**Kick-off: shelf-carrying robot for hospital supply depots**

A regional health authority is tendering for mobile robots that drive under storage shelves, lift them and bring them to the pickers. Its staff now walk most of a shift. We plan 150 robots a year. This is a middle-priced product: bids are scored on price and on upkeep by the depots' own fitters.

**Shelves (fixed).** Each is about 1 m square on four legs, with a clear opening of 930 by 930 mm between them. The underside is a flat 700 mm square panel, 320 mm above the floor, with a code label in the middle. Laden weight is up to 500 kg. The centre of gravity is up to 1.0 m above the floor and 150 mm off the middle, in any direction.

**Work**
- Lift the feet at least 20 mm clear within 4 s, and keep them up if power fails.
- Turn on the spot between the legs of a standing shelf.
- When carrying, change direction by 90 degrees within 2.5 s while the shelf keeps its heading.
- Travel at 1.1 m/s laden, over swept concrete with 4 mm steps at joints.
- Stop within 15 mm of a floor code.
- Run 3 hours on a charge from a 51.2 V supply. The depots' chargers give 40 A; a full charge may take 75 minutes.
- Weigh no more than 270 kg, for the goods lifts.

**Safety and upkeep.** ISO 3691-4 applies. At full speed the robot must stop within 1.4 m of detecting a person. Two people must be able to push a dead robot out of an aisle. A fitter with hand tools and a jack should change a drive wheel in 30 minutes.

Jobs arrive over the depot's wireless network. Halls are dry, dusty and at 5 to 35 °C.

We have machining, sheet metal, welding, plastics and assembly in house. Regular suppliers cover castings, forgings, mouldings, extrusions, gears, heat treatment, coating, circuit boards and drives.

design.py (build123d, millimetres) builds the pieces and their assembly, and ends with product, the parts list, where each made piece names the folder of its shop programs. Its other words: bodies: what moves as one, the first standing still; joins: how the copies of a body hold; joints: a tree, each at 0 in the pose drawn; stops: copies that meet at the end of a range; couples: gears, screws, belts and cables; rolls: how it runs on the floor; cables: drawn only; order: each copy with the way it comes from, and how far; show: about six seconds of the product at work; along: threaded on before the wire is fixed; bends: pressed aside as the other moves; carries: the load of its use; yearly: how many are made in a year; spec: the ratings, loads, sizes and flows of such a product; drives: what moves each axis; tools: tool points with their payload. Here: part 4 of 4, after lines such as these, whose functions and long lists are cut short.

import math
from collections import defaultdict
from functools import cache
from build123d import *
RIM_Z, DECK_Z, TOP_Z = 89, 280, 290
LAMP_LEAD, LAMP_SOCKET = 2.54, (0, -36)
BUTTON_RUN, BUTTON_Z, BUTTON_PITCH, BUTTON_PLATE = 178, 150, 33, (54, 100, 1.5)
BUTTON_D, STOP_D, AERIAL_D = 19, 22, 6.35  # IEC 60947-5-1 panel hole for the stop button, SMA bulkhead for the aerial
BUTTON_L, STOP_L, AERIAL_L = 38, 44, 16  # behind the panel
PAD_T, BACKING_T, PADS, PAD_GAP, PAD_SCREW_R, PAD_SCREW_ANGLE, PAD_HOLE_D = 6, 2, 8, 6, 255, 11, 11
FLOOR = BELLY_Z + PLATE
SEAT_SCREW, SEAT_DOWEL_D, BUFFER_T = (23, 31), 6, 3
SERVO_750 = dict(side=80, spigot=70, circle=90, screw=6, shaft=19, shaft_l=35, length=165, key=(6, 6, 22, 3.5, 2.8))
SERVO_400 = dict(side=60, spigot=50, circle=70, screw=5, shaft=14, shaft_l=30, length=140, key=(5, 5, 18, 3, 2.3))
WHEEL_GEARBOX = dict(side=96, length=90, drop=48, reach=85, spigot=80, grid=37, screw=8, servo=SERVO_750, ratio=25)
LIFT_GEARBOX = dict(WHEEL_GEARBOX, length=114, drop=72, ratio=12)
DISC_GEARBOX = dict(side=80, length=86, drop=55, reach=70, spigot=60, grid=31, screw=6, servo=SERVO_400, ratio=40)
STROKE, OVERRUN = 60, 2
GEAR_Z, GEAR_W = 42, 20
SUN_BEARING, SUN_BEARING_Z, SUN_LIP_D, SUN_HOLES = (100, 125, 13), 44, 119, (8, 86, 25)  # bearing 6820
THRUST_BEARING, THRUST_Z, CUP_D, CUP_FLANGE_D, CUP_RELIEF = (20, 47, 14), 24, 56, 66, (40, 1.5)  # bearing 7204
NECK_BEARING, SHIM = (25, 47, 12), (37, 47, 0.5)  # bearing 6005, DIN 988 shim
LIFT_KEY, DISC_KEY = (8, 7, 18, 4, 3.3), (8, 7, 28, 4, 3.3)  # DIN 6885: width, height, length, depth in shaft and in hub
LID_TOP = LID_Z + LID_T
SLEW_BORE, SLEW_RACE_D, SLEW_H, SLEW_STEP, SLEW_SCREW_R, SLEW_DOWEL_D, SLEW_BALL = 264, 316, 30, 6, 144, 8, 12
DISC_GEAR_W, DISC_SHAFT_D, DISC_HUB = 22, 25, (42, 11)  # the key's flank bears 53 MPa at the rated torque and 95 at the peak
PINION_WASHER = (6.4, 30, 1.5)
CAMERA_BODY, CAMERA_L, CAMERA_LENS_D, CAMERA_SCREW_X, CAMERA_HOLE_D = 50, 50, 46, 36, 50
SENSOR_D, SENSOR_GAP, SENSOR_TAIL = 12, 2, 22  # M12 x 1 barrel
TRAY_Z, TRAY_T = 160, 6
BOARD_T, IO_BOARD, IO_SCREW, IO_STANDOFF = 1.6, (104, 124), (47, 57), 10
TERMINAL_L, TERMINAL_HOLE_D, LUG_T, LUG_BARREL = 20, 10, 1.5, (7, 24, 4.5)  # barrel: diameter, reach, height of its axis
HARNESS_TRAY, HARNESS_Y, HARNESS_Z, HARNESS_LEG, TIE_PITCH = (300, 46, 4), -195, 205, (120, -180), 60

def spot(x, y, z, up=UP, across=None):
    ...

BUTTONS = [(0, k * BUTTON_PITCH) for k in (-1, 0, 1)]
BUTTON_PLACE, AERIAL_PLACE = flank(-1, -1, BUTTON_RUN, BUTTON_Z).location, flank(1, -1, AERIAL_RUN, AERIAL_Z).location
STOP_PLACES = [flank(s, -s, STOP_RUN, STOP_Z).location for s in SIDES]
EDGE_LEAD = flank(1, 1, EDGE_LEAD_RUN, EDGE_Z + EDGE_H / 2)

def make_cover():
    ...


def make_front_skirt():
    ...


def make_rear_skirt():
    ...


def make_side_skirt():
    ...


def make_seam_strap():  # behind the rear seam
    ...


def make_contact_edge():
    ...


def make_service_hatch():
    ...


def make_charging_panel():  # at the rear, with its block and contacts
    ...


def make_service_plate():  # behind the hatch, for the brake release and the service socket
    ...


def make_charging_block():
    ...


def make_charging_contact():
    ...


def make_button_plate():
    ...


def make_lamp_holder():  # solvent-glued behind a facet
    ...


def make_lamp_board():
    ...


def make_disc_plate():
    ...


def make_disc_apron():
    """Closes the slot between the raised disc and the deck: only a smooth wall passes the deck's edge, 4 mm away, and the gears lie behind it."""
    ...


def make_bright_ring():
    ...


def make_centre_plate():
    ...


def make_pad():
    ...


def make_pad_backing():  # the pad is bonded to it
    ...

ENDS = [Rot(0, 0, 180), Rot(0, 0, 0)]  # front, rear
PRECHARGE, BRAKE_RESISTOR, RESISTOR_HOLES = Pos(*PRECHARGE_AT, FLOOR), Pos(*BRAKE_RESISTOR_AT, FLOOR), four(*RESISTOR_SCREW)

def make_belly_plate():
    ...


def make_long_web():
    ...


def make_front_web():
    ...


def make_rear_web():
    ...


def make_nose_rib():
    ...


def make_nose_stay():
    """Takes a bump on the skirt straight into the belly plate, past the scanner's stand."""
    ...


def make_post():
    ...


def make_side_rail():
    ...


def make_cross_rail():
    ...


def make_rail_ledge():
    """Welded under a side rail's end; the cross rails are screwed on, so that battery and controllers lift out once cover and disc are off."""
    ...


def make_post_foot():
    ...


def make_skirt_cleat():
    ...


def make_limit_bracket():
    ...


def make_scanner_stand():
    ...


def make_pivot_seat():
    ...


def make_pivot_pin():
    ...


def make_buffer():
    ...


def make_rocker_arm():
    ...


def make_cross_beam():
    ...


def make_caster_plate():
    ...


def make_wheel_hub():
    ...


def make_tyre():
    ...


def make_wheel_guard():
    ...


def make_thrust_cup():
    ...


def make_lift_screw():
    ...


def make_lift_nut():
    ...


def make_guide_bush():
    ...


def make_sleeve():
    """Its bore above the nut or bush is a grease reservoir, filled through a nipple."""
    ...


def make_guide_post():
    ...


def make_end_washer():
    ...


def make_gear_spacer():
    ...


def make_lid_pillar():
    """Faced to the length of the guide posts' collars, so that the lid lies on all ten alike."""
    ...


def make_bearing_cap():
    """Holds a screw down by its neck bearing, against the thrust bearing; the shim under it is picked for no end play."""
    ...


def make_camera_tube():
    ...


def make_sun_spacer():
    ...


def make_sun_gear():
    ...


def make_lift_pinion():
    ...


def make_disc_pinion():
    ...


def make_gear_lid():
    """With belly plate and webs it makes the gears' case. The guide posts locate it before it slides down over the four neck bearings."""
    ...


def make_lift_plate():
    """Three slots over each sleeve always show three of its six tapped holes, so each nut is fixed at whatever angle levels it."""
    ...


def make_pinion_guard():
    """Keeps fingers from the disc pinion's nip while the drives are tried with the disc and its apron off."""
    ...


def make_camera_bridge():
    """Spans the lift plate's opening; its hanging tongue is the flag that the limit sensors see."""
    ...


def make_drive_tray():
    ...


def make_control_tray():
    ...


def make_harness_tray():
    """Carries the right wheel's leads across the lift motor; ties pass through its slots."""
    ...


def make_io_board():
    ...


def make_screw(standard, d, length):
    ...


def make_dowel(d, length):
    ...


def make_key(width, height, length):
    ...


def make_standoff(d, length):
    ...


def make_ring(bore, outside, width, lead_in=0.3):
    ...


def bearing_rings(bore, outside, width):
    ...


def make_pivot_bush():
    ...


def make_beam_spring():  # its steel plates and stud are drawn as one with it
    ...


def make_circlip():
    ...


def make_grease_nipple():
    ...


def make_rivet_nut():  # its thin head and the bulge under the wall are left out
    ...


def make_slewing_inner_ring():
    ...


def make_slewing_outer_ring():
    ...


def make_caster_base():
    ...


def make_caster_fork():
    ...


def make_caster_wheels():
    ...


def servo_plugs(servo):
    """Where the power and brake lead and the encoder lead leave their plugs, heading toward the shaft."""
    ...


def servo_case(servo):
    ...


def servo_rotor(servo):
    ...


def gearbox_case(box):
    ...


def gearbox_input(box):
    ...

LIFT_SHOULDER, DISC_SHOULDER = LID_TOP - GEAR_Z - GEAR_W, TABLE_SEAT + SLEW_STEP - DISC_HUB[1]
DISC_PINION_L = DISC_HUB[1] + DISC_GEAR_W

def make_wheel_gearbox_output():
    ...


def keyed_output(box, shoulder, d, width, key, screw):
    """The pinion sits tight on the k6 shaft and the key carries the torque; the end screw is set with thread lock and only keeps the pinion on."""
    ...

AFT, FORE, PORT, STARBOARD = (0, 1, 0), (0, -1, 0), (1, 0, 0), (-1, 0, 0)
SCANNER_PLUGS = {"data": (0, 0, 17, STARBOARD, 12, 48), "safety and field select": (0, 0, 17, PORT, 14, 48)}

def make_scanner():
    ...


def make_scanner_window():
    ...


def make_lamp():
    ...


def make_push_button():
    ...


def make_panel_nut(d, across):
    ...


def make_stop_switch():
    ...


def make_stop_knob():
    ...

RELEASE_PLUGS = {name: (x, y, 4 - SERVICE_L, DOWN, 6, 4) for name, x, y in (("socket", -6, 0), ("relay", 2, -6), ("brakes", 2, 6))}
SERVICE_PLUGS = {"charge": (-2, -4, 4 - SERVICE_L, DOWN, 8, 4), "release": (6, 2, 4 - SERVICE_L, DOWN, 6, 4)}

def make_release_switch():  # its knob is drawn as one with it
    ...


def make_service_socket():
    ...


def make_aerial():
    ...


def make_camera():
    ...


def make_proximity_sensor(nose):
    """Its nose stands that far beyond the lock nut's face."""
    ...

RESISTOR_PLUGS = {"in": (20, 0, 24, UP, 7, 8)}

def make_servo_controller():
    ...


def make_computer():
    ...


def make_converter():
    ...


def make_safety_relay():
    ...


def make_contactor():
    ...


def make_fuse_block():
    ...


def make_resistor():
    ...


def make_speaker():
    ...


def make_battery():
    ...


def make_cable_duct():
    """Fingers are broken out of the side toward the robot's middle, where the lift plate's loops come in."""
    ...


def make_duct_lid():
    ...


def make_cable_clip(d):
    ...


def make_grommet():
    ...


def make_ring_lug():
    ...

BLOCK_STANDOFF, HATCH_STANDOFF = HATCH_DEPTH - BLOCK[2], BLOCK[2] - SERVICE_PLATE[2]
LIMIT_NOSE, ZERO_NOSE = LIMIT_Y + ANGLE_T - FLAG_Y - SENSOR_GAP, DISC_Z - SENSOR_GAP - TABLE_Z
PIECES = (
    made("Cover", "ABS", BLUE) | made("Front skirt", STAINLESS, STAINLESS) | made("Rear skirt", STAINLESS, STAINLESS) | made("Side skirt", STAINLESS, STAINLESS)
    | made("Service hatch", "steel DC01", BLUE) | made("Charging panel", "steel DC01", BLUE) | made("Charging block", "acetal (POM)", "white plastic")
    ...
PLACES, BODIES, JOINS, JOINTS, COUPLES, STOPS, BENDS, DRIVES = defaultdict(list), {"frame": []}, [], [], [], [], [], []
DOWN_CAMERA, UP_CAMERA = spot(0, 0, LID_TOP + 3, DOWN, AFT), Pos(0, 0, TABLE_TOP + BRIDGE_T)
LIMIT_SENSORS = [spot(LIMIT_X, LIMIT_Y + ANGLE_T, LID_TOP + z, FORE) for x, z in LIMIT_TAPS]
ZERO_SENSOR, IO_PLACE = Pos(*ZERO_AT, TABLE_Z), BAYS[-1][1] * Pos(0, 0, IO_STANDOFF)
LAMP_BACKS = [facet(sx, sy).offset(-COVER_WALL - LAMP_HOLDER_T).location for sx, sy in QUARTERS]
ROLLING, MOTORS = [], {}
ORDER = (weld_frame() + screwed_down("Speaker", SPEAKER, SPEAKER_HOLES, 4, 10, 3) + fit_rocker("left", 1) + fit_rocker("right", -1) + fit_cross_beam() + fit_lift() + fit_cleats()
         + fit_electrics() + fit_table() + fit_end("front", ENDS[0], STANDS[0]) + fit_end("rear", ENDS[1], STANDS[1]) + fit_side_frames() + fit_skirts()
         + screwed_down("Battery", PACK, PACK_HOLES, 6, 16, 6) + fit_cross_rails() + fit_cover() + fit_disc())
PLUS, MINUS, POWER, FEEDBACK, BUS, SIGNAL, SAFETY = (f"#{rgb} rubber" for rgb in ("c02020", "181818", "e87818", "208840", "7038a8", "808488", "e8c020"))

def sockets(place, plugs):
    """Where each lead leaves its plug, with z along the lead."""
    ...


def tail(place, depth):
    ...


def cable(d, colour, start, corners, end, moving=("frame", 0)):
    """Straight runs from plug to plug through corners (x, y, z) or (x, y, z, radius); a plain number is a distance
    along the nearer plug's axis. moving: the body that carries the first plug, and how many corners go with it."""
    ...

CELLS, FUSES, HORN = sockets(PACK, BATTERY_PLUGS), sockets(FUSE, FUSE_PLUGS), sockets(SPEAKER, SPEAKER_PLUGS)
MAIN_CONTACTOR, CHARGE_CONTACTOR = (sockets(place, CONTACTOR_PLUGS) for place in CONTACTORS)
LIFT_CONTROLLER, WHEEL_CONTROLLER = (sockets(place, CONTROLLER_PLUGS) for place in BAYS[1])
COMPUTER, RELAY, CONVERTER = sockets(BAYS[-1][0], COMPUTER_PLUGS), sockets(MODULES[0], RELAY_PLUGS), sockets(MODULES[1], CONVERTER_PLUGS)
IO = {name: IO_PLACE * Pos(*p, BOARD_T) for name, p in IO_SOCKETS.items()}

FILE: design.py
WINDING, ENCODER = ({name: place * Pos(servo_plugs(SERVO_400 if name == "disc" else SERVO_750)[k]) for name, place in MOTORS.items()} for k in (0, 1))
FRONT_EYE, REAR_EYE = (sockets(place, SCANNER_PLUGS) for place in PLACES["Scanner"])
RELEASE, SERVICE = sockets(PLACES["Release switch"][0], RELEASE_PLUGS), sockets(PLACES["Service socket"][0], SERVICE_PLUGS)
RESISTORS = [sockets(place, RESISTOR_PLUGS)["in"] for place in (PRECHARGE, BRAKE_RESISTOR)]
LAMP_TAILS = [tail(back * Pos(*LAMP_SOCKET), BOARD_T) for back in LAMP_BACKS]
BUTTON_TAILS = [tail(BUTTON_PLACE * Pos(*p, BUTTON_PLATE[2]), BUTTON_L) for p in BUTTONS]
EDGE_TAILS = [tail(end * EDGE_LEAD.location, 0) for end in ENDS]
LUGS = [lug * spot(LUG_BARREL[1], 0, LUG_BARREL[2], PORT) for lug in PLACES["Ring lug"]]

# Rails
#   51.2 V drives: battery's two-pole plug (1, 2; 25 mm2), 100 A fuse, main contactor (3), both controllers (4 to 7; 16 mm2); 25 A driving, 120 A peak
#     100 ohm across the contactor (53; two cores) charge the controllers' 4 mF at 0.5 A, and the relay waits 2 s, five time constants, before it closes it
#     the wheel controller's chopper and its 2.2 ohm (54; two cores) take 1.5 kW from both controllers, when the battery is full or cut off; a laden stop gives 585 J
#   51.2 V charging: lower rear contact, charge contactor, 60 A fuse (10, 11) and back to the upper contact (12; all 16 mm2); 40 A, dead until the robot has docked
#   51.2 V hand charger: service socket, 20 A fuse (55; two cores); 10 A. It passes no contactor, and so wakes a pack that has cut off
#   51.2 V logic: 10 A fuse, converter (8; two cores); 3 A. The lowest button switches the battery's protection board on and off (38)
#   24 V logic: converter, 8.3 A, to the IO board and its 6.3 A fuse (9; two cores); 2.8 A, of which computer, cameras and the controllers' logic take 2 A through 23
#   24 V safety: the converter's second outlet, to the safety relay (52; two cores); 3.2 A for relay, scanners, main contactor and the four brakes of 0.5 A each
#   24 V thin leads: the IO board's 1.5 A resettable fuse; 0.8 A. 5 V: the IO board's own converter; 0.1 A
# Drives, 25 A an axis and 60 A peak; a motor's lead is 3 x 2.5 mm2 and a pair for its brake, thin-walled cores in a braid; a brake closes without current
#   left and right wheel, 20 A: wheel controller; motor and brake 13, 14; encoder 17, 18; each in a loop for its rocker
#   lift, 20 A, and disc, 11 A: lift controller; motor and brake 15, 16; encoder 19, 20; the disc's are clipped under the lift plate and roll in a loop
#   CAN, with 24 V for the logic alone: computer, lift controller, wheel controller (21, 22), whose free socket has the terminator
# Computer: IO board 23 (24 V and RS-485), floor camera 24, shelf camera 25 (rolling loop), scanners' data 26, 27, aerial 28, battery's board 29
# IO board: lamps 30 to 33, lift limits 34, 35, disc zero 36 (rolling loop), sounder 37, start button 40, charge contactor's coil 41, the relay's state and the request to creep 42 (four cores)
# Stop circuit; each input has its own two channels or its own 8k2 evaluator in the safety relay, and no stop depends on the computer or on CAN
#   in: stop buttons 43, 44 (two break contacts); contact edges 45, 46 (a short or a break trips); scanners' OSSD pairs 48, 49; release switch 57; reset, the middle button, 39
#   in: all four encoders, passed on by the controllers (59, 60), which give the relay each wheel's speed and direction, the lift's height and the disc's speed
#   in: the request to creep, 24 V from the IO board's high-side switch (42); without it no field is muted
#   out: four field-select pairs and 24 V to each scanner (48, 49; twelve cores); to each controller a stop request at once, and two STO channels and
#     its brakes' only 24 V after a delay (50, 51); the main contactor's coil (47), which also brings back the mirror contact: a welded one forbids the reset
# Every stop is a controlled one (SS1, category 1): the wheels ramp down at 0.8 m/s2 (0.5 astern), which needs a grip of 0.23, and lift and disc within 0.3 s
#   STO and brakes follow at standstill, after 1.8 s at the latest, or at once if the encoders show that the ramp is not kept
#   a field's trip leaves the main contactor closed, and the robot goes on by itself when the field has been clear for 2 s; buttons and edges open it too, and need the reset
#   only if the supply fails do the wheel brakes close at speed: 2 x 1.3 N m x 25 / 0.1 m = 650 N, under the laden tyres' grip of 1000 N on dusty concrete
# Field sets, chosen by the relay from what the encoders show; a speed above the chosen set's limit is a trip. Only the scanner that leads has a long field
#   to 1.26 m/s, ahead only: 1.4 m, for a stop of 1.18 m with 0.15 s of response; to 0.6 m/s: 0.6 m, for 0.45 m astern; to 0.3 m/s: 0.25 m, for 0.14 m
#   each is 0.8 m wide with the lift down, to pass between a shelf's legs, and 1.2 m wide with it up, where it leaves out the four legs
#   to 0.05 m/s, asked for by the computer (42) over the last 0.3 m to a dock or wall: the leading field is muted, the sounder sounds, and the contact edges stop the robot in 5 mm
#   at rest no field is live; a start first selects the field of its direction, so the robot drives away from what it has stopped for
# Brake release, behind the hatch: off its run position the switch trips the relay (57), and feeds the two wheel brakes (58) from the robot's
#   own 24 V (57) or, in its third position, from a hand-held 24 V pack at the service socket (56)
# In the lift's reach the leads lie in the two lidded ducts. Elsewhere they are tied to trays and rails, and those to the cover are 300 longer,
#   so that it lifts before they are unplugged; ties and spare length are left out
# The frame's own leads pass inboard of the cover's switches and buttons, which rise with it, and under or outside the disc's apron
CABLES = [
    cable(9, PLUS, CELLS["plus"], [(-244, 312, 174), (-244, 244, 174), (-172, 244, 174)], FUSES["plus"]),  # 1
    cable(9, MINUS, CELLS["minus"], [(-244, 312, 192), (-244, 244, 192), (-150, 244, 192)], FUSES["minus"]),  # 2
    cable(9, PLUS, FUSES["out"], [(-128, 244, 174), (-68, 244, 174)], MAIN_CONTACTOR["in"]),  # 3
    cable(7, PLUS, MAIN_CONTACTOR["out 1"], [(66, 244, 106), (66, -196, 106), (160, -196, 106), (160, -242, 180), (212, -242, 180)], WHEEL_CONTROLLER["plus"]),  # 4
    cable(7, PLUS, MAIN_CONTACTOR["out 2"], [(-44, 182, 106), (56, 182, 106), (56, -244, 106), (96, -244, 180)], LIFT_CONTROLLER["plus"]),  # 5
    cable(7, MINUS, FUSES["return 1"], [(-126, 190, 118), (66, 190, 118), (66, -196, 118), (146, -196, 118), (146, -251, 180), (194, -251, 180)], WHEEL_CONTROLLER["minus"]),  # 6
    cable(7, MINUS, FUSES["return 2"], [(-144, 180, 118), (56, 180, 118), (56, -230, 118), (78, -230, 180)], LIFT_CONTROLLER["minus"]),  # 7
    cable(5, PLUS, FUSES["logic"], [(-176, 163, 118), (-68, 163, 118), (-68, -190, 118), (-136, -190, 186), (-291, -190, 186), (-291, -165, 162)], CONVERTER["in"]),  # 8
    cable(5, PLUS, CONVERTER["out"], [(-291, -225, 200), (-291, -289, 200), (-248, -289, 200)], IO["supply"]),  # 9
    cable(7, PLUS, LUGS[1], [(-66, 475, 123), (-66, 440, 170), (-116, 440, 170)], CHARGE_CONTACTOR["in"]),  # 10
    cable(7, PLUS, CHARGE_CONTACTOR["out 1"], [(-220, 440, 106), (-220, 412, 134), (-220, 278, 134), (-220, 250, 106)], FUSES["charge plus"]),  # 11
    cable(7, MINUS, LUGS[0], [(-112, 475, 147), (-150, 475, 112), (-232, 444, 112), (-232, 409, 147), (-232, 308, 147), (-232, 284, 122), (-232, 250, 122)], FUSES["charge minus"]),  # 12
    cable(7, POWER, WINDING["left wheel"], [(229, -104, 149, 29), (194, -104, 198, 29)], WHEEL_CONTROLLER["motor 2"], ("left rocker", 1)),  # 13
    cable(7, POWER, WINDING["right wheel"], [(-207, -110, 149, 31), (-207, -110, 213, 31), (-207, -202, 213), (160, -202, 213), (190, -202, 206), (254, -202, 206), (254, -232, 206), (254, -260, 198)], WHEEL_CONTROLLER["motor 1"], ("right rocker", 1)),  # 14
    cable(7, POWER, WINDING["lift"], [(11, -246, 206), (78, -246, 198)], LIFT_CONTROLLER["motor 2"]),  # 15
    cable(7, POWER, WINDING["disc"], [(56, 227, 204), (56, 68, 204), (-40, 68, 204, 37), (-40, 68, 130, 37), (66, 68, 130), (66, -192, 130), (66, -192, 198), (138, -192, 198)], LIFT_CONTROLLER["motor 1"], ("table", 3)),  # 16
    cable(5, FEEDBACK, ENCODER["left wheel"], [(205, -134, 149, 24), (214, -134, 198, 24)], WHEEL_CONTROLLER["encoder 2"], ("left rocker", 1)),  # 17
    cable(5, FEEDBACK, ENCODER["right wheel"], [(-231, -110, 149, 28), (-231, -110, 206, 28), (-231, -210, 206), (-190, -210, 206), (-160, -210, 212), (160, -210, 212), (190, -210, 206), (234, -210, 206), (234, -234, 206), (234, -260, 198)], WHEEL_CONTROLLER["encoder 1"], ("right rocker", 1)),  # 18
    cable(5, FEEDBACK, ENCODER["lift"], [(-13, -236, 206), (98, -236, 198)], LIFT_CONTROLLER["encoder 2"]),  # 19
    cable(5, FEEDBACK, ENCODER["disc"], [(68, 203, 204), (68, 48, 204), (-40, 48, 204, 37), (-40, 48, 130, 37), (56, 48, 130), (56, -200, 130), (56, -200, 198), (118, -200, 198)], LIFT_CONTROLLER["encoder 1"], ("table", 3)),  # 20
    cable(4, BUS, COMPUTER["drives"], [(-78, -260, 180), (-78, -260, 112), (118, -260, 112), (118, -260, 180)], LIFT_CONTROLLER["bus in"]),  # 21
    cable(4, BUS, LIFT_CONTROLLER["bus out"], [(138, -260, 180), (152, -260, 166), (220, -260, 166), (234, -260, 180)], WHEEL_CONTROLLER["bus in"]),  # 22
    cable(5, BUS, IO["computer"], [(-224, -289, 220), (-224, -248, 220), (-224, -248, 180), (-138, -248, 180)], COMPUTER["board"]),  # 23
    cable(5, SIGNAL, tail(DOWN_CAMERA, CAMERA_L), [(0, 0, 157), (0, -34, 157), (0, -34, 124), (-62, -34, 124), (-62, -232, 124), (-78, -232, 198)], COMPUTER["down camera"]),  # 24
    cable(5, SIGNAL, tail(UP_CAMERA, CAMERA_L), [(0, 0, 170), (0, -48, 170), (40, -48, 170, 20), (40, -48, 130, 20), (-68, -48, 130), (-68, -206, 130), (-98, -206, 198)], COMPUTER["up camera"], ("table", 3)),  # 25
    cable(5, SIGNAL, REAR_EYE["data"], [(-158, 459, 199), (-158, 459, 94), (-208, 428, 94), (-208, 384, 138), (-208, 198, 138), (-108, 198, 138), (-68, 198, 98), (-68, -202, 98), (-118, -202, 98), (-118, -202, 198)], COMPUTER["rear scanner"]),  # 26
    cable(5, SIGNAL, FRONT_EYE["data"], [(-64, -459, 199), (-80, -459, 190), (-108, -459, 190)], COMPUTER["front scanner"]),  # 27
    cable(3, MINUS, tail(AERIAL_PLACE, AERIAL_L), [14, (-84, -435, 103), (-84, -435, 190)], COMPUTER["aerial"]),  # 28
    cable(4, BUS, CELLS["bus"], [(-96, 202, 200), (-96, 202, 132), (-60, 202, 96), (-60, -190, 96), (-46, -204, 96), (-46, -204, 184), (-46, -240, 184), (-124, -240, 184), (-138, -240, 198)], COMPUTER["battery"]),  # 29
    cable(4, SIGNAL, LAMP_TAILS[0], [20, (236, -404, 236), (200, -412, 236), (-190, -412, 236), (-212, -397, 222)], IO["lamp 1"]),  # 30
    cable(4, SIGNAL, LAMP_TAILS[1], [20, (-236, -397, 222)], IO["lamp 2"]),  # 31
    cable(4, SIGNAL, LAMP_TAILS[2], [20, (278, 280, 232), (316, 280, 236), (316, -280, 236), (280, -324, 236), (-180, -324, 236), (-180, -383, 236)], IO["lamp 3"]),  # 32
    cable(4, SIGNAL, LAMP_TAILS[3], [20, (-278, 300, 232), (-278, 300, 264), (-316, 300, 264), (-316, -303, 264), (-268, -303, 264)], IO["lamp 4"]),  # 33
    cable(4, SIGNAL, tail(LIMIT_SENSORS[0], SENSOR_TAIL), [(24, 161, 112), (-54, 161, 112), (-54, -228, 112), (-54, -228, 192), (-166, -228, 192), (-166, -302, 192), (-180, -319, 192)], IO["low limit"]),  # 34
    cable(4, SIGNAL, tail(LIMIT_SENSORS[1], SENSOR_TAIL), [(24, 168, 191), (-26, 168, 191), (-26, 168, 104), (-54, 168, 104), (-54, -208, 104), (-166, -208, 104), (-166, -208, 198), (-166, -335, 198), (-180, -335, 184)], IO["high limit"]),  # 35
    cable(4, SIGNAL, tail(ZERO_SENSOR, SENSOR_TAIL), [(-62, 212, 182), (-62, 191, 182), (-62, 169, 204), (-62, -64, 204), (40, -64, 204, 37), (40, -64, 130, 37), (-56, -64, 130), (-56, -200, 130), (-56, -200, 198), (-180, -200, 198), (-180, -303, 198)], IO["zero"], ("table", 5)),  # 36
    cable(4, SIGNAL, HORN["in"], [(-20, -248, 108), (-128, -248, 108), (-128, -248, 208), (-180, -248, 208), (-180, -351, 208)], IO["sounder"]),  # 37
    cable(4, SIGNAL, BUTTON_TAILS[0], [12, (-108, -433, 115), (-108, -394, 154), (-108, -200, 154), (-60, -200, 106), (-60, 222, 106), (-60, 222, 148), (-112, 222, 200)], CELLS["switch"]),  # 38
    cable(4, SAFETY, BUTTON_TAILS[1], [8, (-190, -408, 148), (-84, -408, 148), (-74, -408, 138), (268, -408, 138), (268, -226, 138), (282, -213, 138)], RELAY["reset"]),  # 39
    cable(4, SIGNAL, BUTTON_TAILS[2], [18, (-184, -423, 216), (-268, -423, 216), (-268, -319, 216)], IO["start"]),  # 40
    cable(4, SIGNAL, CHARGE_CONTACTOR["coil"], [(-116, 480, 106), (-140, 480, 82), (-208, 424, 82), (-208, 376, 130), (-208, 216, 130), (-68, 216, 130), (-68, 192, 106), (-68, -210, 106), (-68, -210, 182), (-68, -234, 206), (-187, -234, 206), (-187, -290, 206), (-180, -314, 214), (-180, -367, 214)], IO["charge coil"]),  # 41
    cable(4, SAFETY, IO["relay"], [(-200, -289, 199), (-200, -194, 199), (-180, -194, 199), (-158, -194, 212), (160, -194, 212), (190, -194, 206), (232, -194, 206), (258, -177, 194), (282, -177, 194)], RELAY["board"]),  # 42
    cable(4, SAFETY, tail(STOP_PLACES[0], STOP_L), [18, (175, -421, 108), (286, -421, 108), (286, -390, 140), (286, -239, 140), (300, -225, 140)], RELAY["front stop"]),  # 43
    cable(4, SAFETY, tail(STOP_PLACES[1], STOP_L), [12, (-62, 426, 136), (-62, 446, 156), (218, 446, 156), (218, 376, 226), (240, 376, 226), (314, 302, 226), (314, 302, 256), (314, -153, 256), (282, -153, 256)], RELAY["rear stop"]),  # 44
    cable(4, SAFETY, EDGE_TAILS[0], [18, (-244, -433, 132), (-222, -408, 132), (262, -408, 132), (262, -280, 132), (262, -258, 154), (262, -237, 154), (282, -237, 134)], RELAY["front edge"]),  # 45
    cable(4, SAFETY, EDGE_TAILS[1], [18, (244, 433, 232), (244, 294, 232), (260, 294, 248), (314, 294, 248), (314, -128, 248), (288, -153, 248), (288, -153, 142), (300, -153, 130)], RELAY["rear edge"]),  # 46
    cable(4, SAFETY, RELAY["contactor"], [(282, -165, 178), (114, -167, 178), (114, -167, 96), (56, -167, 96), (56, 176, 96), (56, 200, 120), (-54, 200, 120), (-68, 200, 106)], MAIN_CONTACTOR["coil"]),  # 47
    cable(6, SAFETY, FRONT_EYE["safety and field select"], [(122, -459, 199), (122, -459, 146), (122, -402, 146), (282, -402, 146), (282, -225, 146)], RELAY["front scanner and its fields"]),  # 48
    cable(6, SAFETY, REAR_EYE["safety and field select"], [(224, 459, 199), (224, 302, 199), (224, 302, 242), (314, 302, 242), (314, -118, 242), (300, -134, 242), (300, -165, 242)], RELAY["rear scanner and its fields"]),  # 49
    cable(6, SAFETY, RELAY["wheel drives"], [(300, -189, 226), (300, -290, 226), (254, -340, 226), (254, -400, 226)], WHEEL_CONTROLLER["safety"]),  # 50
    cable(6, SAFETY, RELAY["lift drives"], [(300, -201, 217), (300, -290, 217), (250, -345, 217), (138, -345, 217), (138, -400, 228)], LIFT_CONTROLLER["safety"]),  # 51
    cable(5, PLUS, CONVERTER["safety"], [(-291, -195, 198), (-262, -188, 198), (-184, -188, 198), (-158, -188, 212), (160, -188, 212), (190, -188, 206), (226, -188, 206), (250, -177, 206), (300, -177, 206)], RELAY["supply"]),  # 52
    cable(4, PLUS, MAIN_CONTACTOR["precharge"], [(-18, 244, 84), (-2, 260, 84), (56, 260, 84), (56, 246, 70)], RESISTORS[0]),  # 53
    cable(6, POWER, WHEEL_CONTROLLER["resistor"], [(212, -400, 226), (166, -354, 226), (166, -268, 226), (166, -268, 124), (140, -250, 96)], RESISTORS[1]),  # 54
    cable(6, PLUS, FUSES["service"], [(-162, 171, 118), (-60, 171, 118), (-60, -252, 118), (-60, -286, 152), (-60, -388, 152), (-76, -404, 152), (-76, -436, 152), (-44, -436, 152), (-21, -436, 131)], SERVICE["charge"]),  # 55
    cable(3, PLUS, SERVICE["release"], [(-13, -448, 137), (13, -448, 135)], RELEASE["socket"]),  # 56
    cable(4, SAFETY, RELEASE["relay"], [(21, -440, 129), (62, -440, 172), (62, -412, 172), (300, -412, 172), (300, -213, 172)], RELAY["release"]),  # 57
    cable(4, SAFETY, RELEASE["brakes"], [(21, -436, 141), (56, -436, 178), (76, -410, 218), (170, -410, 218), (194, -400, 218)], WHEEL_CONTROLLER["release"]),  # 58
    cable(6, FEEDBACK, WHEEL_CONTROLLER["encoders out"], [(236, -400, 226), (236, -335, 226), (282, -285, 226), (282, -189, 226)], RELAY["wheel encoders"]),  # 59
    cable(6, FEEDBACK, LIFT_CONTROLLER["encoders out"], [(120, -400, 228), (120, -333, 217), (238, -333, 217), (282, -285, 217), (282, -201, 217)], RELAY["lift and disc encoders"]),  # 60
]


def copies(piece, shape):
    return [place * shape for place in PLACES[piece]]


if __name__ == "__main__":
    assembly = Compound(children=[
        *copies("Cover", make_cover()),  # Cover
        *copies("Front skirt", make_front_skirt()),  # Front skirt
        *copies("Rear skirt", make_rear_skirt()),  # Rear skirt
        *copies("Side skirt", make_side_skirt()),  # Side skirt
        *copies("Service hatch", make_service_hatch()),  # Service hatch
        *copies("Charging panel", make_charging_panel()),  # Charging panel
        *copies("Charging block", make_charging_block()),  # Charging block
        *copies("Charging contact", make_charging_contact()),  # Charging contact
        *copies("Button plate", make_button_plate()),  # Button plate
        *copies("Lamp holder", make_lamp_holder()),  # Lamp holder
        *copies("Lamp board", make_lamp_board()),  # Lamp board
        *copies("IO board", make_io_board()),  # IO board
        *copies("Disc plate", make_disc_plate()),  # Disc plate
        *copies("Bright ring", make_bright_ring()),  # Bright ring
        *copies("Centre plate", make_centre_plate()),  # Centre plate
        *copies("Pad", make_pad()),  # Pad
        *copies("Pad backing", make_pad_backing()),  # Pad backing
        *copies("Belly plate", make_belly_plate()),  # Belly plate
        *copies("Long web", make_long_web()),  # Long web
        *copies("Front web", make_front_web()),  # Front web
        *copies("Rear web", make_rear_web()),  # Rear web
        *copies("Nose rib", make_nose_rib()),  # Nose rib
        *copies("Post", make_post()),  # Post
        *copies("Side rail", make_side_rail()),  # Side rail
        *copies("Cross rail", make_cross_rail()),  # Cross rail
        *copies("Post foot", make_post_foot()),  # Post foot
        *copies("Skirt cleat", make_skirt_cleat()),  # Skirt cleat
        *copies("Scanner stand", make_scanner_stand()),  # Scanner stand
        *copies("Wheel guard", make_wheel_guard()),  # Wheel guard
        *copies("Pivot seat", make_pivot_seat()),  # Pivot seat
        *copies("Pivot pin", make_pivot_pin()),  # Pivot pin
        *copies("Buffer", make_buffer()),  # Buffer
        *copies("Rocker arm", make_rocker_arm()),  # Rocker arm
        *copies("Cross beam", make_cross_beam()),  # Cross beam
        *copies("Caster plate", make_caster_plate()),  # Caster plate
        *copies("Wheel hub", make_wheel_hub()),  # Wheel hub
        *copies("Tyre", make_tyre()),  # Tyre
        *copies("Thrust cup", make_thrust_cup()),  # Thrust cup
        *copies("Lift screw", make_lift_screw()),  # Lift screw
        *copies("Lift nut", make_lift_nut()),  # Lift nut
        *copies("Guide bush", make_guide_bush()),  # Guide bush
        *copies("Sleeve", make_sleeve()),  # Sleeve
        *copies("Guide post", make_guide_post()),  # Guide post
        *copies("End washer", make_end_washer()),  # End washer
        *copies("Gear spacer", make_gear_spacer()),  # Gear spacer
        *copies("Camera tube", make_camera_tube()),  # Camera tube
        *copies("Sun gear", make_sun_gear()),  # Sun gear
        *copies("Lift pinion", make_lift_pinion()),  # Lift pinion
        *copies("Disc pinion", make_disc_pinion()),  # Disc pinion
        *copies("Gear lid", make_gear_lid()),  # Gear lid
        *copies("Lift plate", make_lift_plate()),  # Lift plate
        *copies("Camera bridge", make_camera_bridge()),  # Camera bridge
        *copies("Limit bracket", make_limit_bracket()),  # Limit bracket
        *copies("Drive tray", make_drive_tray()),  # Drive tray
        *copies("Control tray", make_control_tray()),  # Control tray
        *copies("Harness tray", make_harness_tray()),  # Harness tray
        *copies("Rail ledge", make_rail_ledge()),  # Rail ledge
        *copies("Seam strap", make_seam_strap()),  # Seam strap
        *copies("Pinion guard", make_pinion_guard()),  # Pinion guard
        *copies("Nose stay", make_nose_stay()),  # Nose stay
        *copies("Bearing cap", make_bearing_cap()),  # Bearing cap
        *copies("Service plate", make_service_plate()),  # Service plate
        *copies("Disc apron", make_disc_apron()),  # Disc apron
        *copies("Lid pillar", make_lid_pillar()),  # Lid pillar
        *copies("Sun spacer", make_sun_spacer()),  # Sun spacer
        *copies("Wheel motor", servo_case(SERVO_750)),  # Wheel motor
        *copies("Wheel motor rotor", servo_rotor(SERVO_750)),  # Wheel motor rotor
        *copies("Wheel gearbox", gearbox_case(WHEEL_GEARBOX)),  # Wheel gearbox
        *copies("Wheel gearbox input", gearbox_input(WHEEL_GEARBOX)),  # Wheel gearbox input
        *copies("Wheel gearbox output", make_wheel_gearbox_output()),  # Wheel gearbox output
        *copies("Lift motor", servo_case(SERVO_750)),  # Lift motor
        *copies("Lift motor rotor", servo_rotor(SERVO_750)),  # Lift motor rotor
        *copies("Lift gearbox", gearbox_case(LIFT_GEARBOX)),  # Lift gearbox
        *copies("Lift gearbox input", gearbox_input(LIFT_GEARBOX)),  # Lift gearbox input
        *copies("Lift gearbox output", keyed_output(LIFT_GEARBOX, LIFT_SHOULDER, NECK_BEARING[0], GEAR_W, LIFT_KEY, 8)),  # Lift gearbox output
        *copies("Disc motor", servo_case(SERVO_400)),  # Disc motor
        *copies("Disc motor rotor", servo_rotor(SERVO_400)),  # Disc motor rotor
        *copies("Disc gearbox", gearbox_case(DISC_GEARBOX)),  # Disc gearbox
        *copies("Disc gearbox input", gearbox_input(DISC_GEARBOX)),  # Disc gearbox input
        *copies("Disc gearbox output", keyed_output(DISC_GEARBOX, DISC_SHOULDER, DISC_SHAFT_D, DISC_PINION_L, DISC_KEY, 6)),  # Disc gearbox output
        *copies("Slewing inner ring", make_slewing_inner_ring()),  # Slewing inner ring
        *copies("Slewing outer ring", make_slewing_outer_ring()),  # Slewing outer ring
        *copies("Thrust bearing inner ring", bearing_rings(*THRUST_BEARING)[0]),  # Thrust bearing inner ring
        *copies("Thrust bearing outer ring", bearing_rings(*THRUST_BEARING)[1]),  # Thrust bearing outer ring
        *copies("Neck bearing inner ring", bearing_rings(*NECK_BEARING)[0]),  # Neck bearing inner ring
        *copies("Neck bearing outer ring", bearing_rings(*NECK_BEARING)[1]),  # Neck bearing outer ring
        *copies("Sun bearing inner ring", bearing_rings(*SUN_BEARING)[0]),  # Sun bearing inner ring
        *copies("Sun bearing outer ring", bearing_rings(*SUN_BEARING)[1]),  # Sun bearing outer ring
        *copies("Caster base", make_caster_base()),  # Caster base
        *copies("Caster fork", make_caster_fork()),  # Caster fork
        *copies("Caster wheels", make_caster_wheels()),  # Caster wheels
        *copies("Pivot bush", make_pivot_bush()),  # Pivot bush
        *copies("Beam spring", make_beam_spring()),  # Beam spring
        *copies("Circlip", make_circlip()),  # Circlip
        *copies("Lift key", make_key(*LIFT_KEY[:3])),  # Lift key
        *copies("Disc key", make_key(*DISC_KEY[:3])),  # Disc key
        *copies("Pinion washer", make_ring(*PINION_WASHER)),  # Pinion washer
        *copies("Bearing shim", make_ring(*SHIM, 0.05)),  # Bearing shim
        *copies("Grease nipple", make_grease_nipple()),  # Grease nipple
        *copies("Seat dowel", make_dowel(SEAT_DOWEL_D, 20)),  # Seat dowel
        *copies("Ring dowel", make_dowel(SLEW_DOWEL_D, 20)),  # Ring dowel
        *copies("Tray leg", make_standoff(6, TRAY_Z - FLOOR)),  # Tray leg
        *copies("Board standoff", make_standoff(3, IO_STANDOFF)),  # Board standoff
        *copies("Hatch standoff", make_standoff(4, HATCH_STANDOFF)),  # Hatch standoff
        *copies("Block standoff", make_standoff(4, BLOCK_STANDOFF)),  # Block standoff
        *copies("Harness leg", make_standoff(6, HARNESS_Z - LID_TOP)),  # Harness leg
        *copies("Terminal post", make_standoff(5, TERMINAL_L)),  # Terminal post
        *copies("Rivet nut", make_rivet_nut()),  # Rivet nut
        *copies("Ring lug", make_ring_lug()),  # Ring lug
        *copies("Grommet", make_grommet()),  # Grommet
        *copies("Cable clip 7", make_cable_clip(7)),  # Cable clip 7
        *copies("Cable clip 5", make_cable_clip(5)),  # Cable clip 5
        *copies("Cable clip 4", make_cable_clip(4)),  # Cable clip 4
        *copies("Contact edge", make_contact_edge()),  # Contact edge
        *copies("Scanner", make_scanner()),  # Scanner
        *copies("Scanner window", make_scanner_window()),  # Scanner window
        *copies("Lamp", make_lamp()),  # Lamp
        *copies("Push button", make_push_button()),  # Push button
        *copies("Button nut", make_panel_nut(BUTTON_D, 22)),  # Button nut
        *copies("Stop switch", make_stop_switch()),  # Stop switch
        *copies("Stop knob", make_stop_knob()),  # Stop knob
        *copies("Stop nut", make_panel_nut(STOP_D, 26)),  # Stop nut
        *copies("Aerial", make_aerial()),  # Aerial
        *copies("Aerial nut", make_panel_nut(AERIAL_D, 9)),  # Aerial nut
        *copies("Camera", make_camera()),  # Camera
        *copies("Limit sensor", make_proximity_sensor(LIMIT_NOSE)),  # Limit sensor
        *copies("Zero sensor", make_proximity_sensor(ZERO_NOSE)),  # Zero sensor
        *copies("Servo controller", make_servo_controller()),  # Servo controller
        *copies("Computer", make_computer()),  # Computer
        *copies("Converter", make_converter()),  # Converter
        *copies("Safety relay", make_safety_relay()),  # Safety relay
        *copies("Contactor", make_contactor()),  # Contactor
        *copies("Fuse block", make_fuse_block()),  # Fuse block
        *copies("Precharge resistor", make_resistor()),  # Precharge resistor
        *copies("Brake resistor", make_resistor()),  # Brake resistor
        *copies("Release switch", make_release_switch()),  # Release switch
        *copies("Service socket", make_service_socket()),  # Service socket
        *copies("Speaker", make_speaker()),  # Speaker
        *copies("Battery", make_battery()),  # Battery
        *copies("Cable duct", make_cable_duct()),  # Cable duct
        *copies("Duct lid", make_duct_lid()),  # Duct lid
        *copies("Tapping screw", make_screw("TAPPING", 2.9, 8)),  # Tapping screw
        *copies("Button screw M4x8", make_screw("ISO7380", 4, 8)),  # Button screw M4x8
        *copies("Button screw M4x10", make_screw("ISO7380", 4, 10)),  # Button screw M4x10
        *copies("Button screw M4x30", make_screw("ISO7380", 4, 30)),  # Button screw M4x30
        *copies("Button screw M5x10", make_screw("ISO7380", 5, 10)),  # Button screw M5x10
        *copies("Button screw M5x12", make_screw("ISO7380", 5, 12)),  # Button screw M5x12
        *copies("Button screw M5x16", make_screw("ISO7380", 5, 16)),  # Button screw M5x16
        *copies("Button screw M6x12", make_screw("ISO7380", 6, 12)),  # Button screw M6x12
        *copies("Button screw M8x20", make_screw("ISO7380", 8, 20)),  # Button screw M8x20
        *copies("Cap screw M3x6", make_screw("ISO4762", 3, 6)),  # Cap screw M3x6
        *copies("Cap screw M4x8", make_screw("ISO4762", 4, 8)),  # Cap screw M4x8
        *copies("Cap screw M4x10", make_screw("ISO4762", 4, 10)),  # Cap screw M4x10
        *copies("Cap screw M4x12", make_screw("ISO4762", 4, 12)),  # Cap screw M4x12
        *copies("Cap screw M5x8", make_screw("ISO4762", 5, 8)),  # Cap screw M5x8
        *copies("Cap screw M5x14", make_screw("ISO4762", 5, 14)),  # Cap screw M5x14
        *copies("Cap screw M5x16", make_screw("ISO4762", 5, 16)),  # Cap screw M5x16
        *copies("Cap screw M5x20", make_screw("ISO4762", 5, 20)),  # Cap screw M5x20
        *copies("Cap screw M5x22", make_screw("ISO4762", 5, 22)),  # Cap screw M5x22
        *copies("Cap screw M6x10", make_screw("ISO4762", 6, 10)),  # Cap screw M6x10
        *copies("Cap screw M6x12", make_screw("ISO4762", 6, 12)),  # Cap screw M6x12
        *copies("Cap screw M6x16", make_screw("ISO4762", 6, 16)),  # Cap screw M6x16
        *copies("Cap screw M6x20", make_screw("ISO4762", 6, 20)),  # Cap screw M6x20
        *copies("Cap screw M6x25", make_screw("ISO4762", 6, 25)),  # Cap screw M6x25
        *copies("Cap screw M8x16", make_screw("ISO4762", 8, 16)),  # Cap screw M8x16
        *copies("Cap screw M8x20", make_screw("ISO4762", 8, 20)),  # Cap screw M8x20
        *copies("Cap screw M8x25", make_screw("ISO4762", 8, 25)),  # Cap screw M8x25
        *copies("Cap screw M8x35", make_screw("ISO4762", 8, 35)),  # Cap screw M8x35
        *copies("Cap screw M8x65", make_screw("ISO4762", 8, 65)),  # Cap screw M8x65
        *copies("Countersunk screw M3x10", make_screw("ISO10642", 3, 10)),  # Countersunk screw M3x10
        *copies("Countersunk screw M6x16", make_screw("ISO10642", 6, 16)),  # Countersunk screw M6x16
        *copies("Countersunk screw M6x30", make_screw("ISO10642", 6, 30)),  # Countersunk screw M6x30
        *copies("Set screw M8x16", make_screw("ISO4026", 8, 16)),  # Set screw M8x16
    ])

product = {
    "name": "Shelf-lifting warehouse robot, 500 kg",
    "yearly": 150,
    "pieces": PIECES,
    "bodies": BODIES,
    "joins": JOINS,
    "joints": JOINTS,
    "stops": STOPS,
    "bends": BENDS,
    "couples": COUPLES,
    "drives": DRIVES,
    "tools": [{"on": "Disc plate-1", "at": [0, 0, TOP_Z], "payload_kg": 500}],
    "rolls": {"along": FORE, "wheels": ROLLING},  # it also turns on the spot, with its wheels running opposite ways
    "carries": [{"on": [f"Pad-{k + 1}" for k in range(PADS)], "newtons": 4900}],
    "cables": CABLES,
    "order": ORDER,
    "show": [{"move": {"roll": 500}, "seconds": 1.5}, {"light": True, "seconds": 0.3}, {"move": {"lift": STROKE}, "seconds": 1.5}, {"move": {"disc": 90}, "seconds": 1.3},
             {"move": {"roll": 0}, "seconds": 1.3}, {"move": {"lift": 0}, "seconds": 1.1}],
    "spec": {"size": [735, 1050, 290], "grams": 240000, "volts": 51.2, "run_hours": 3},
}
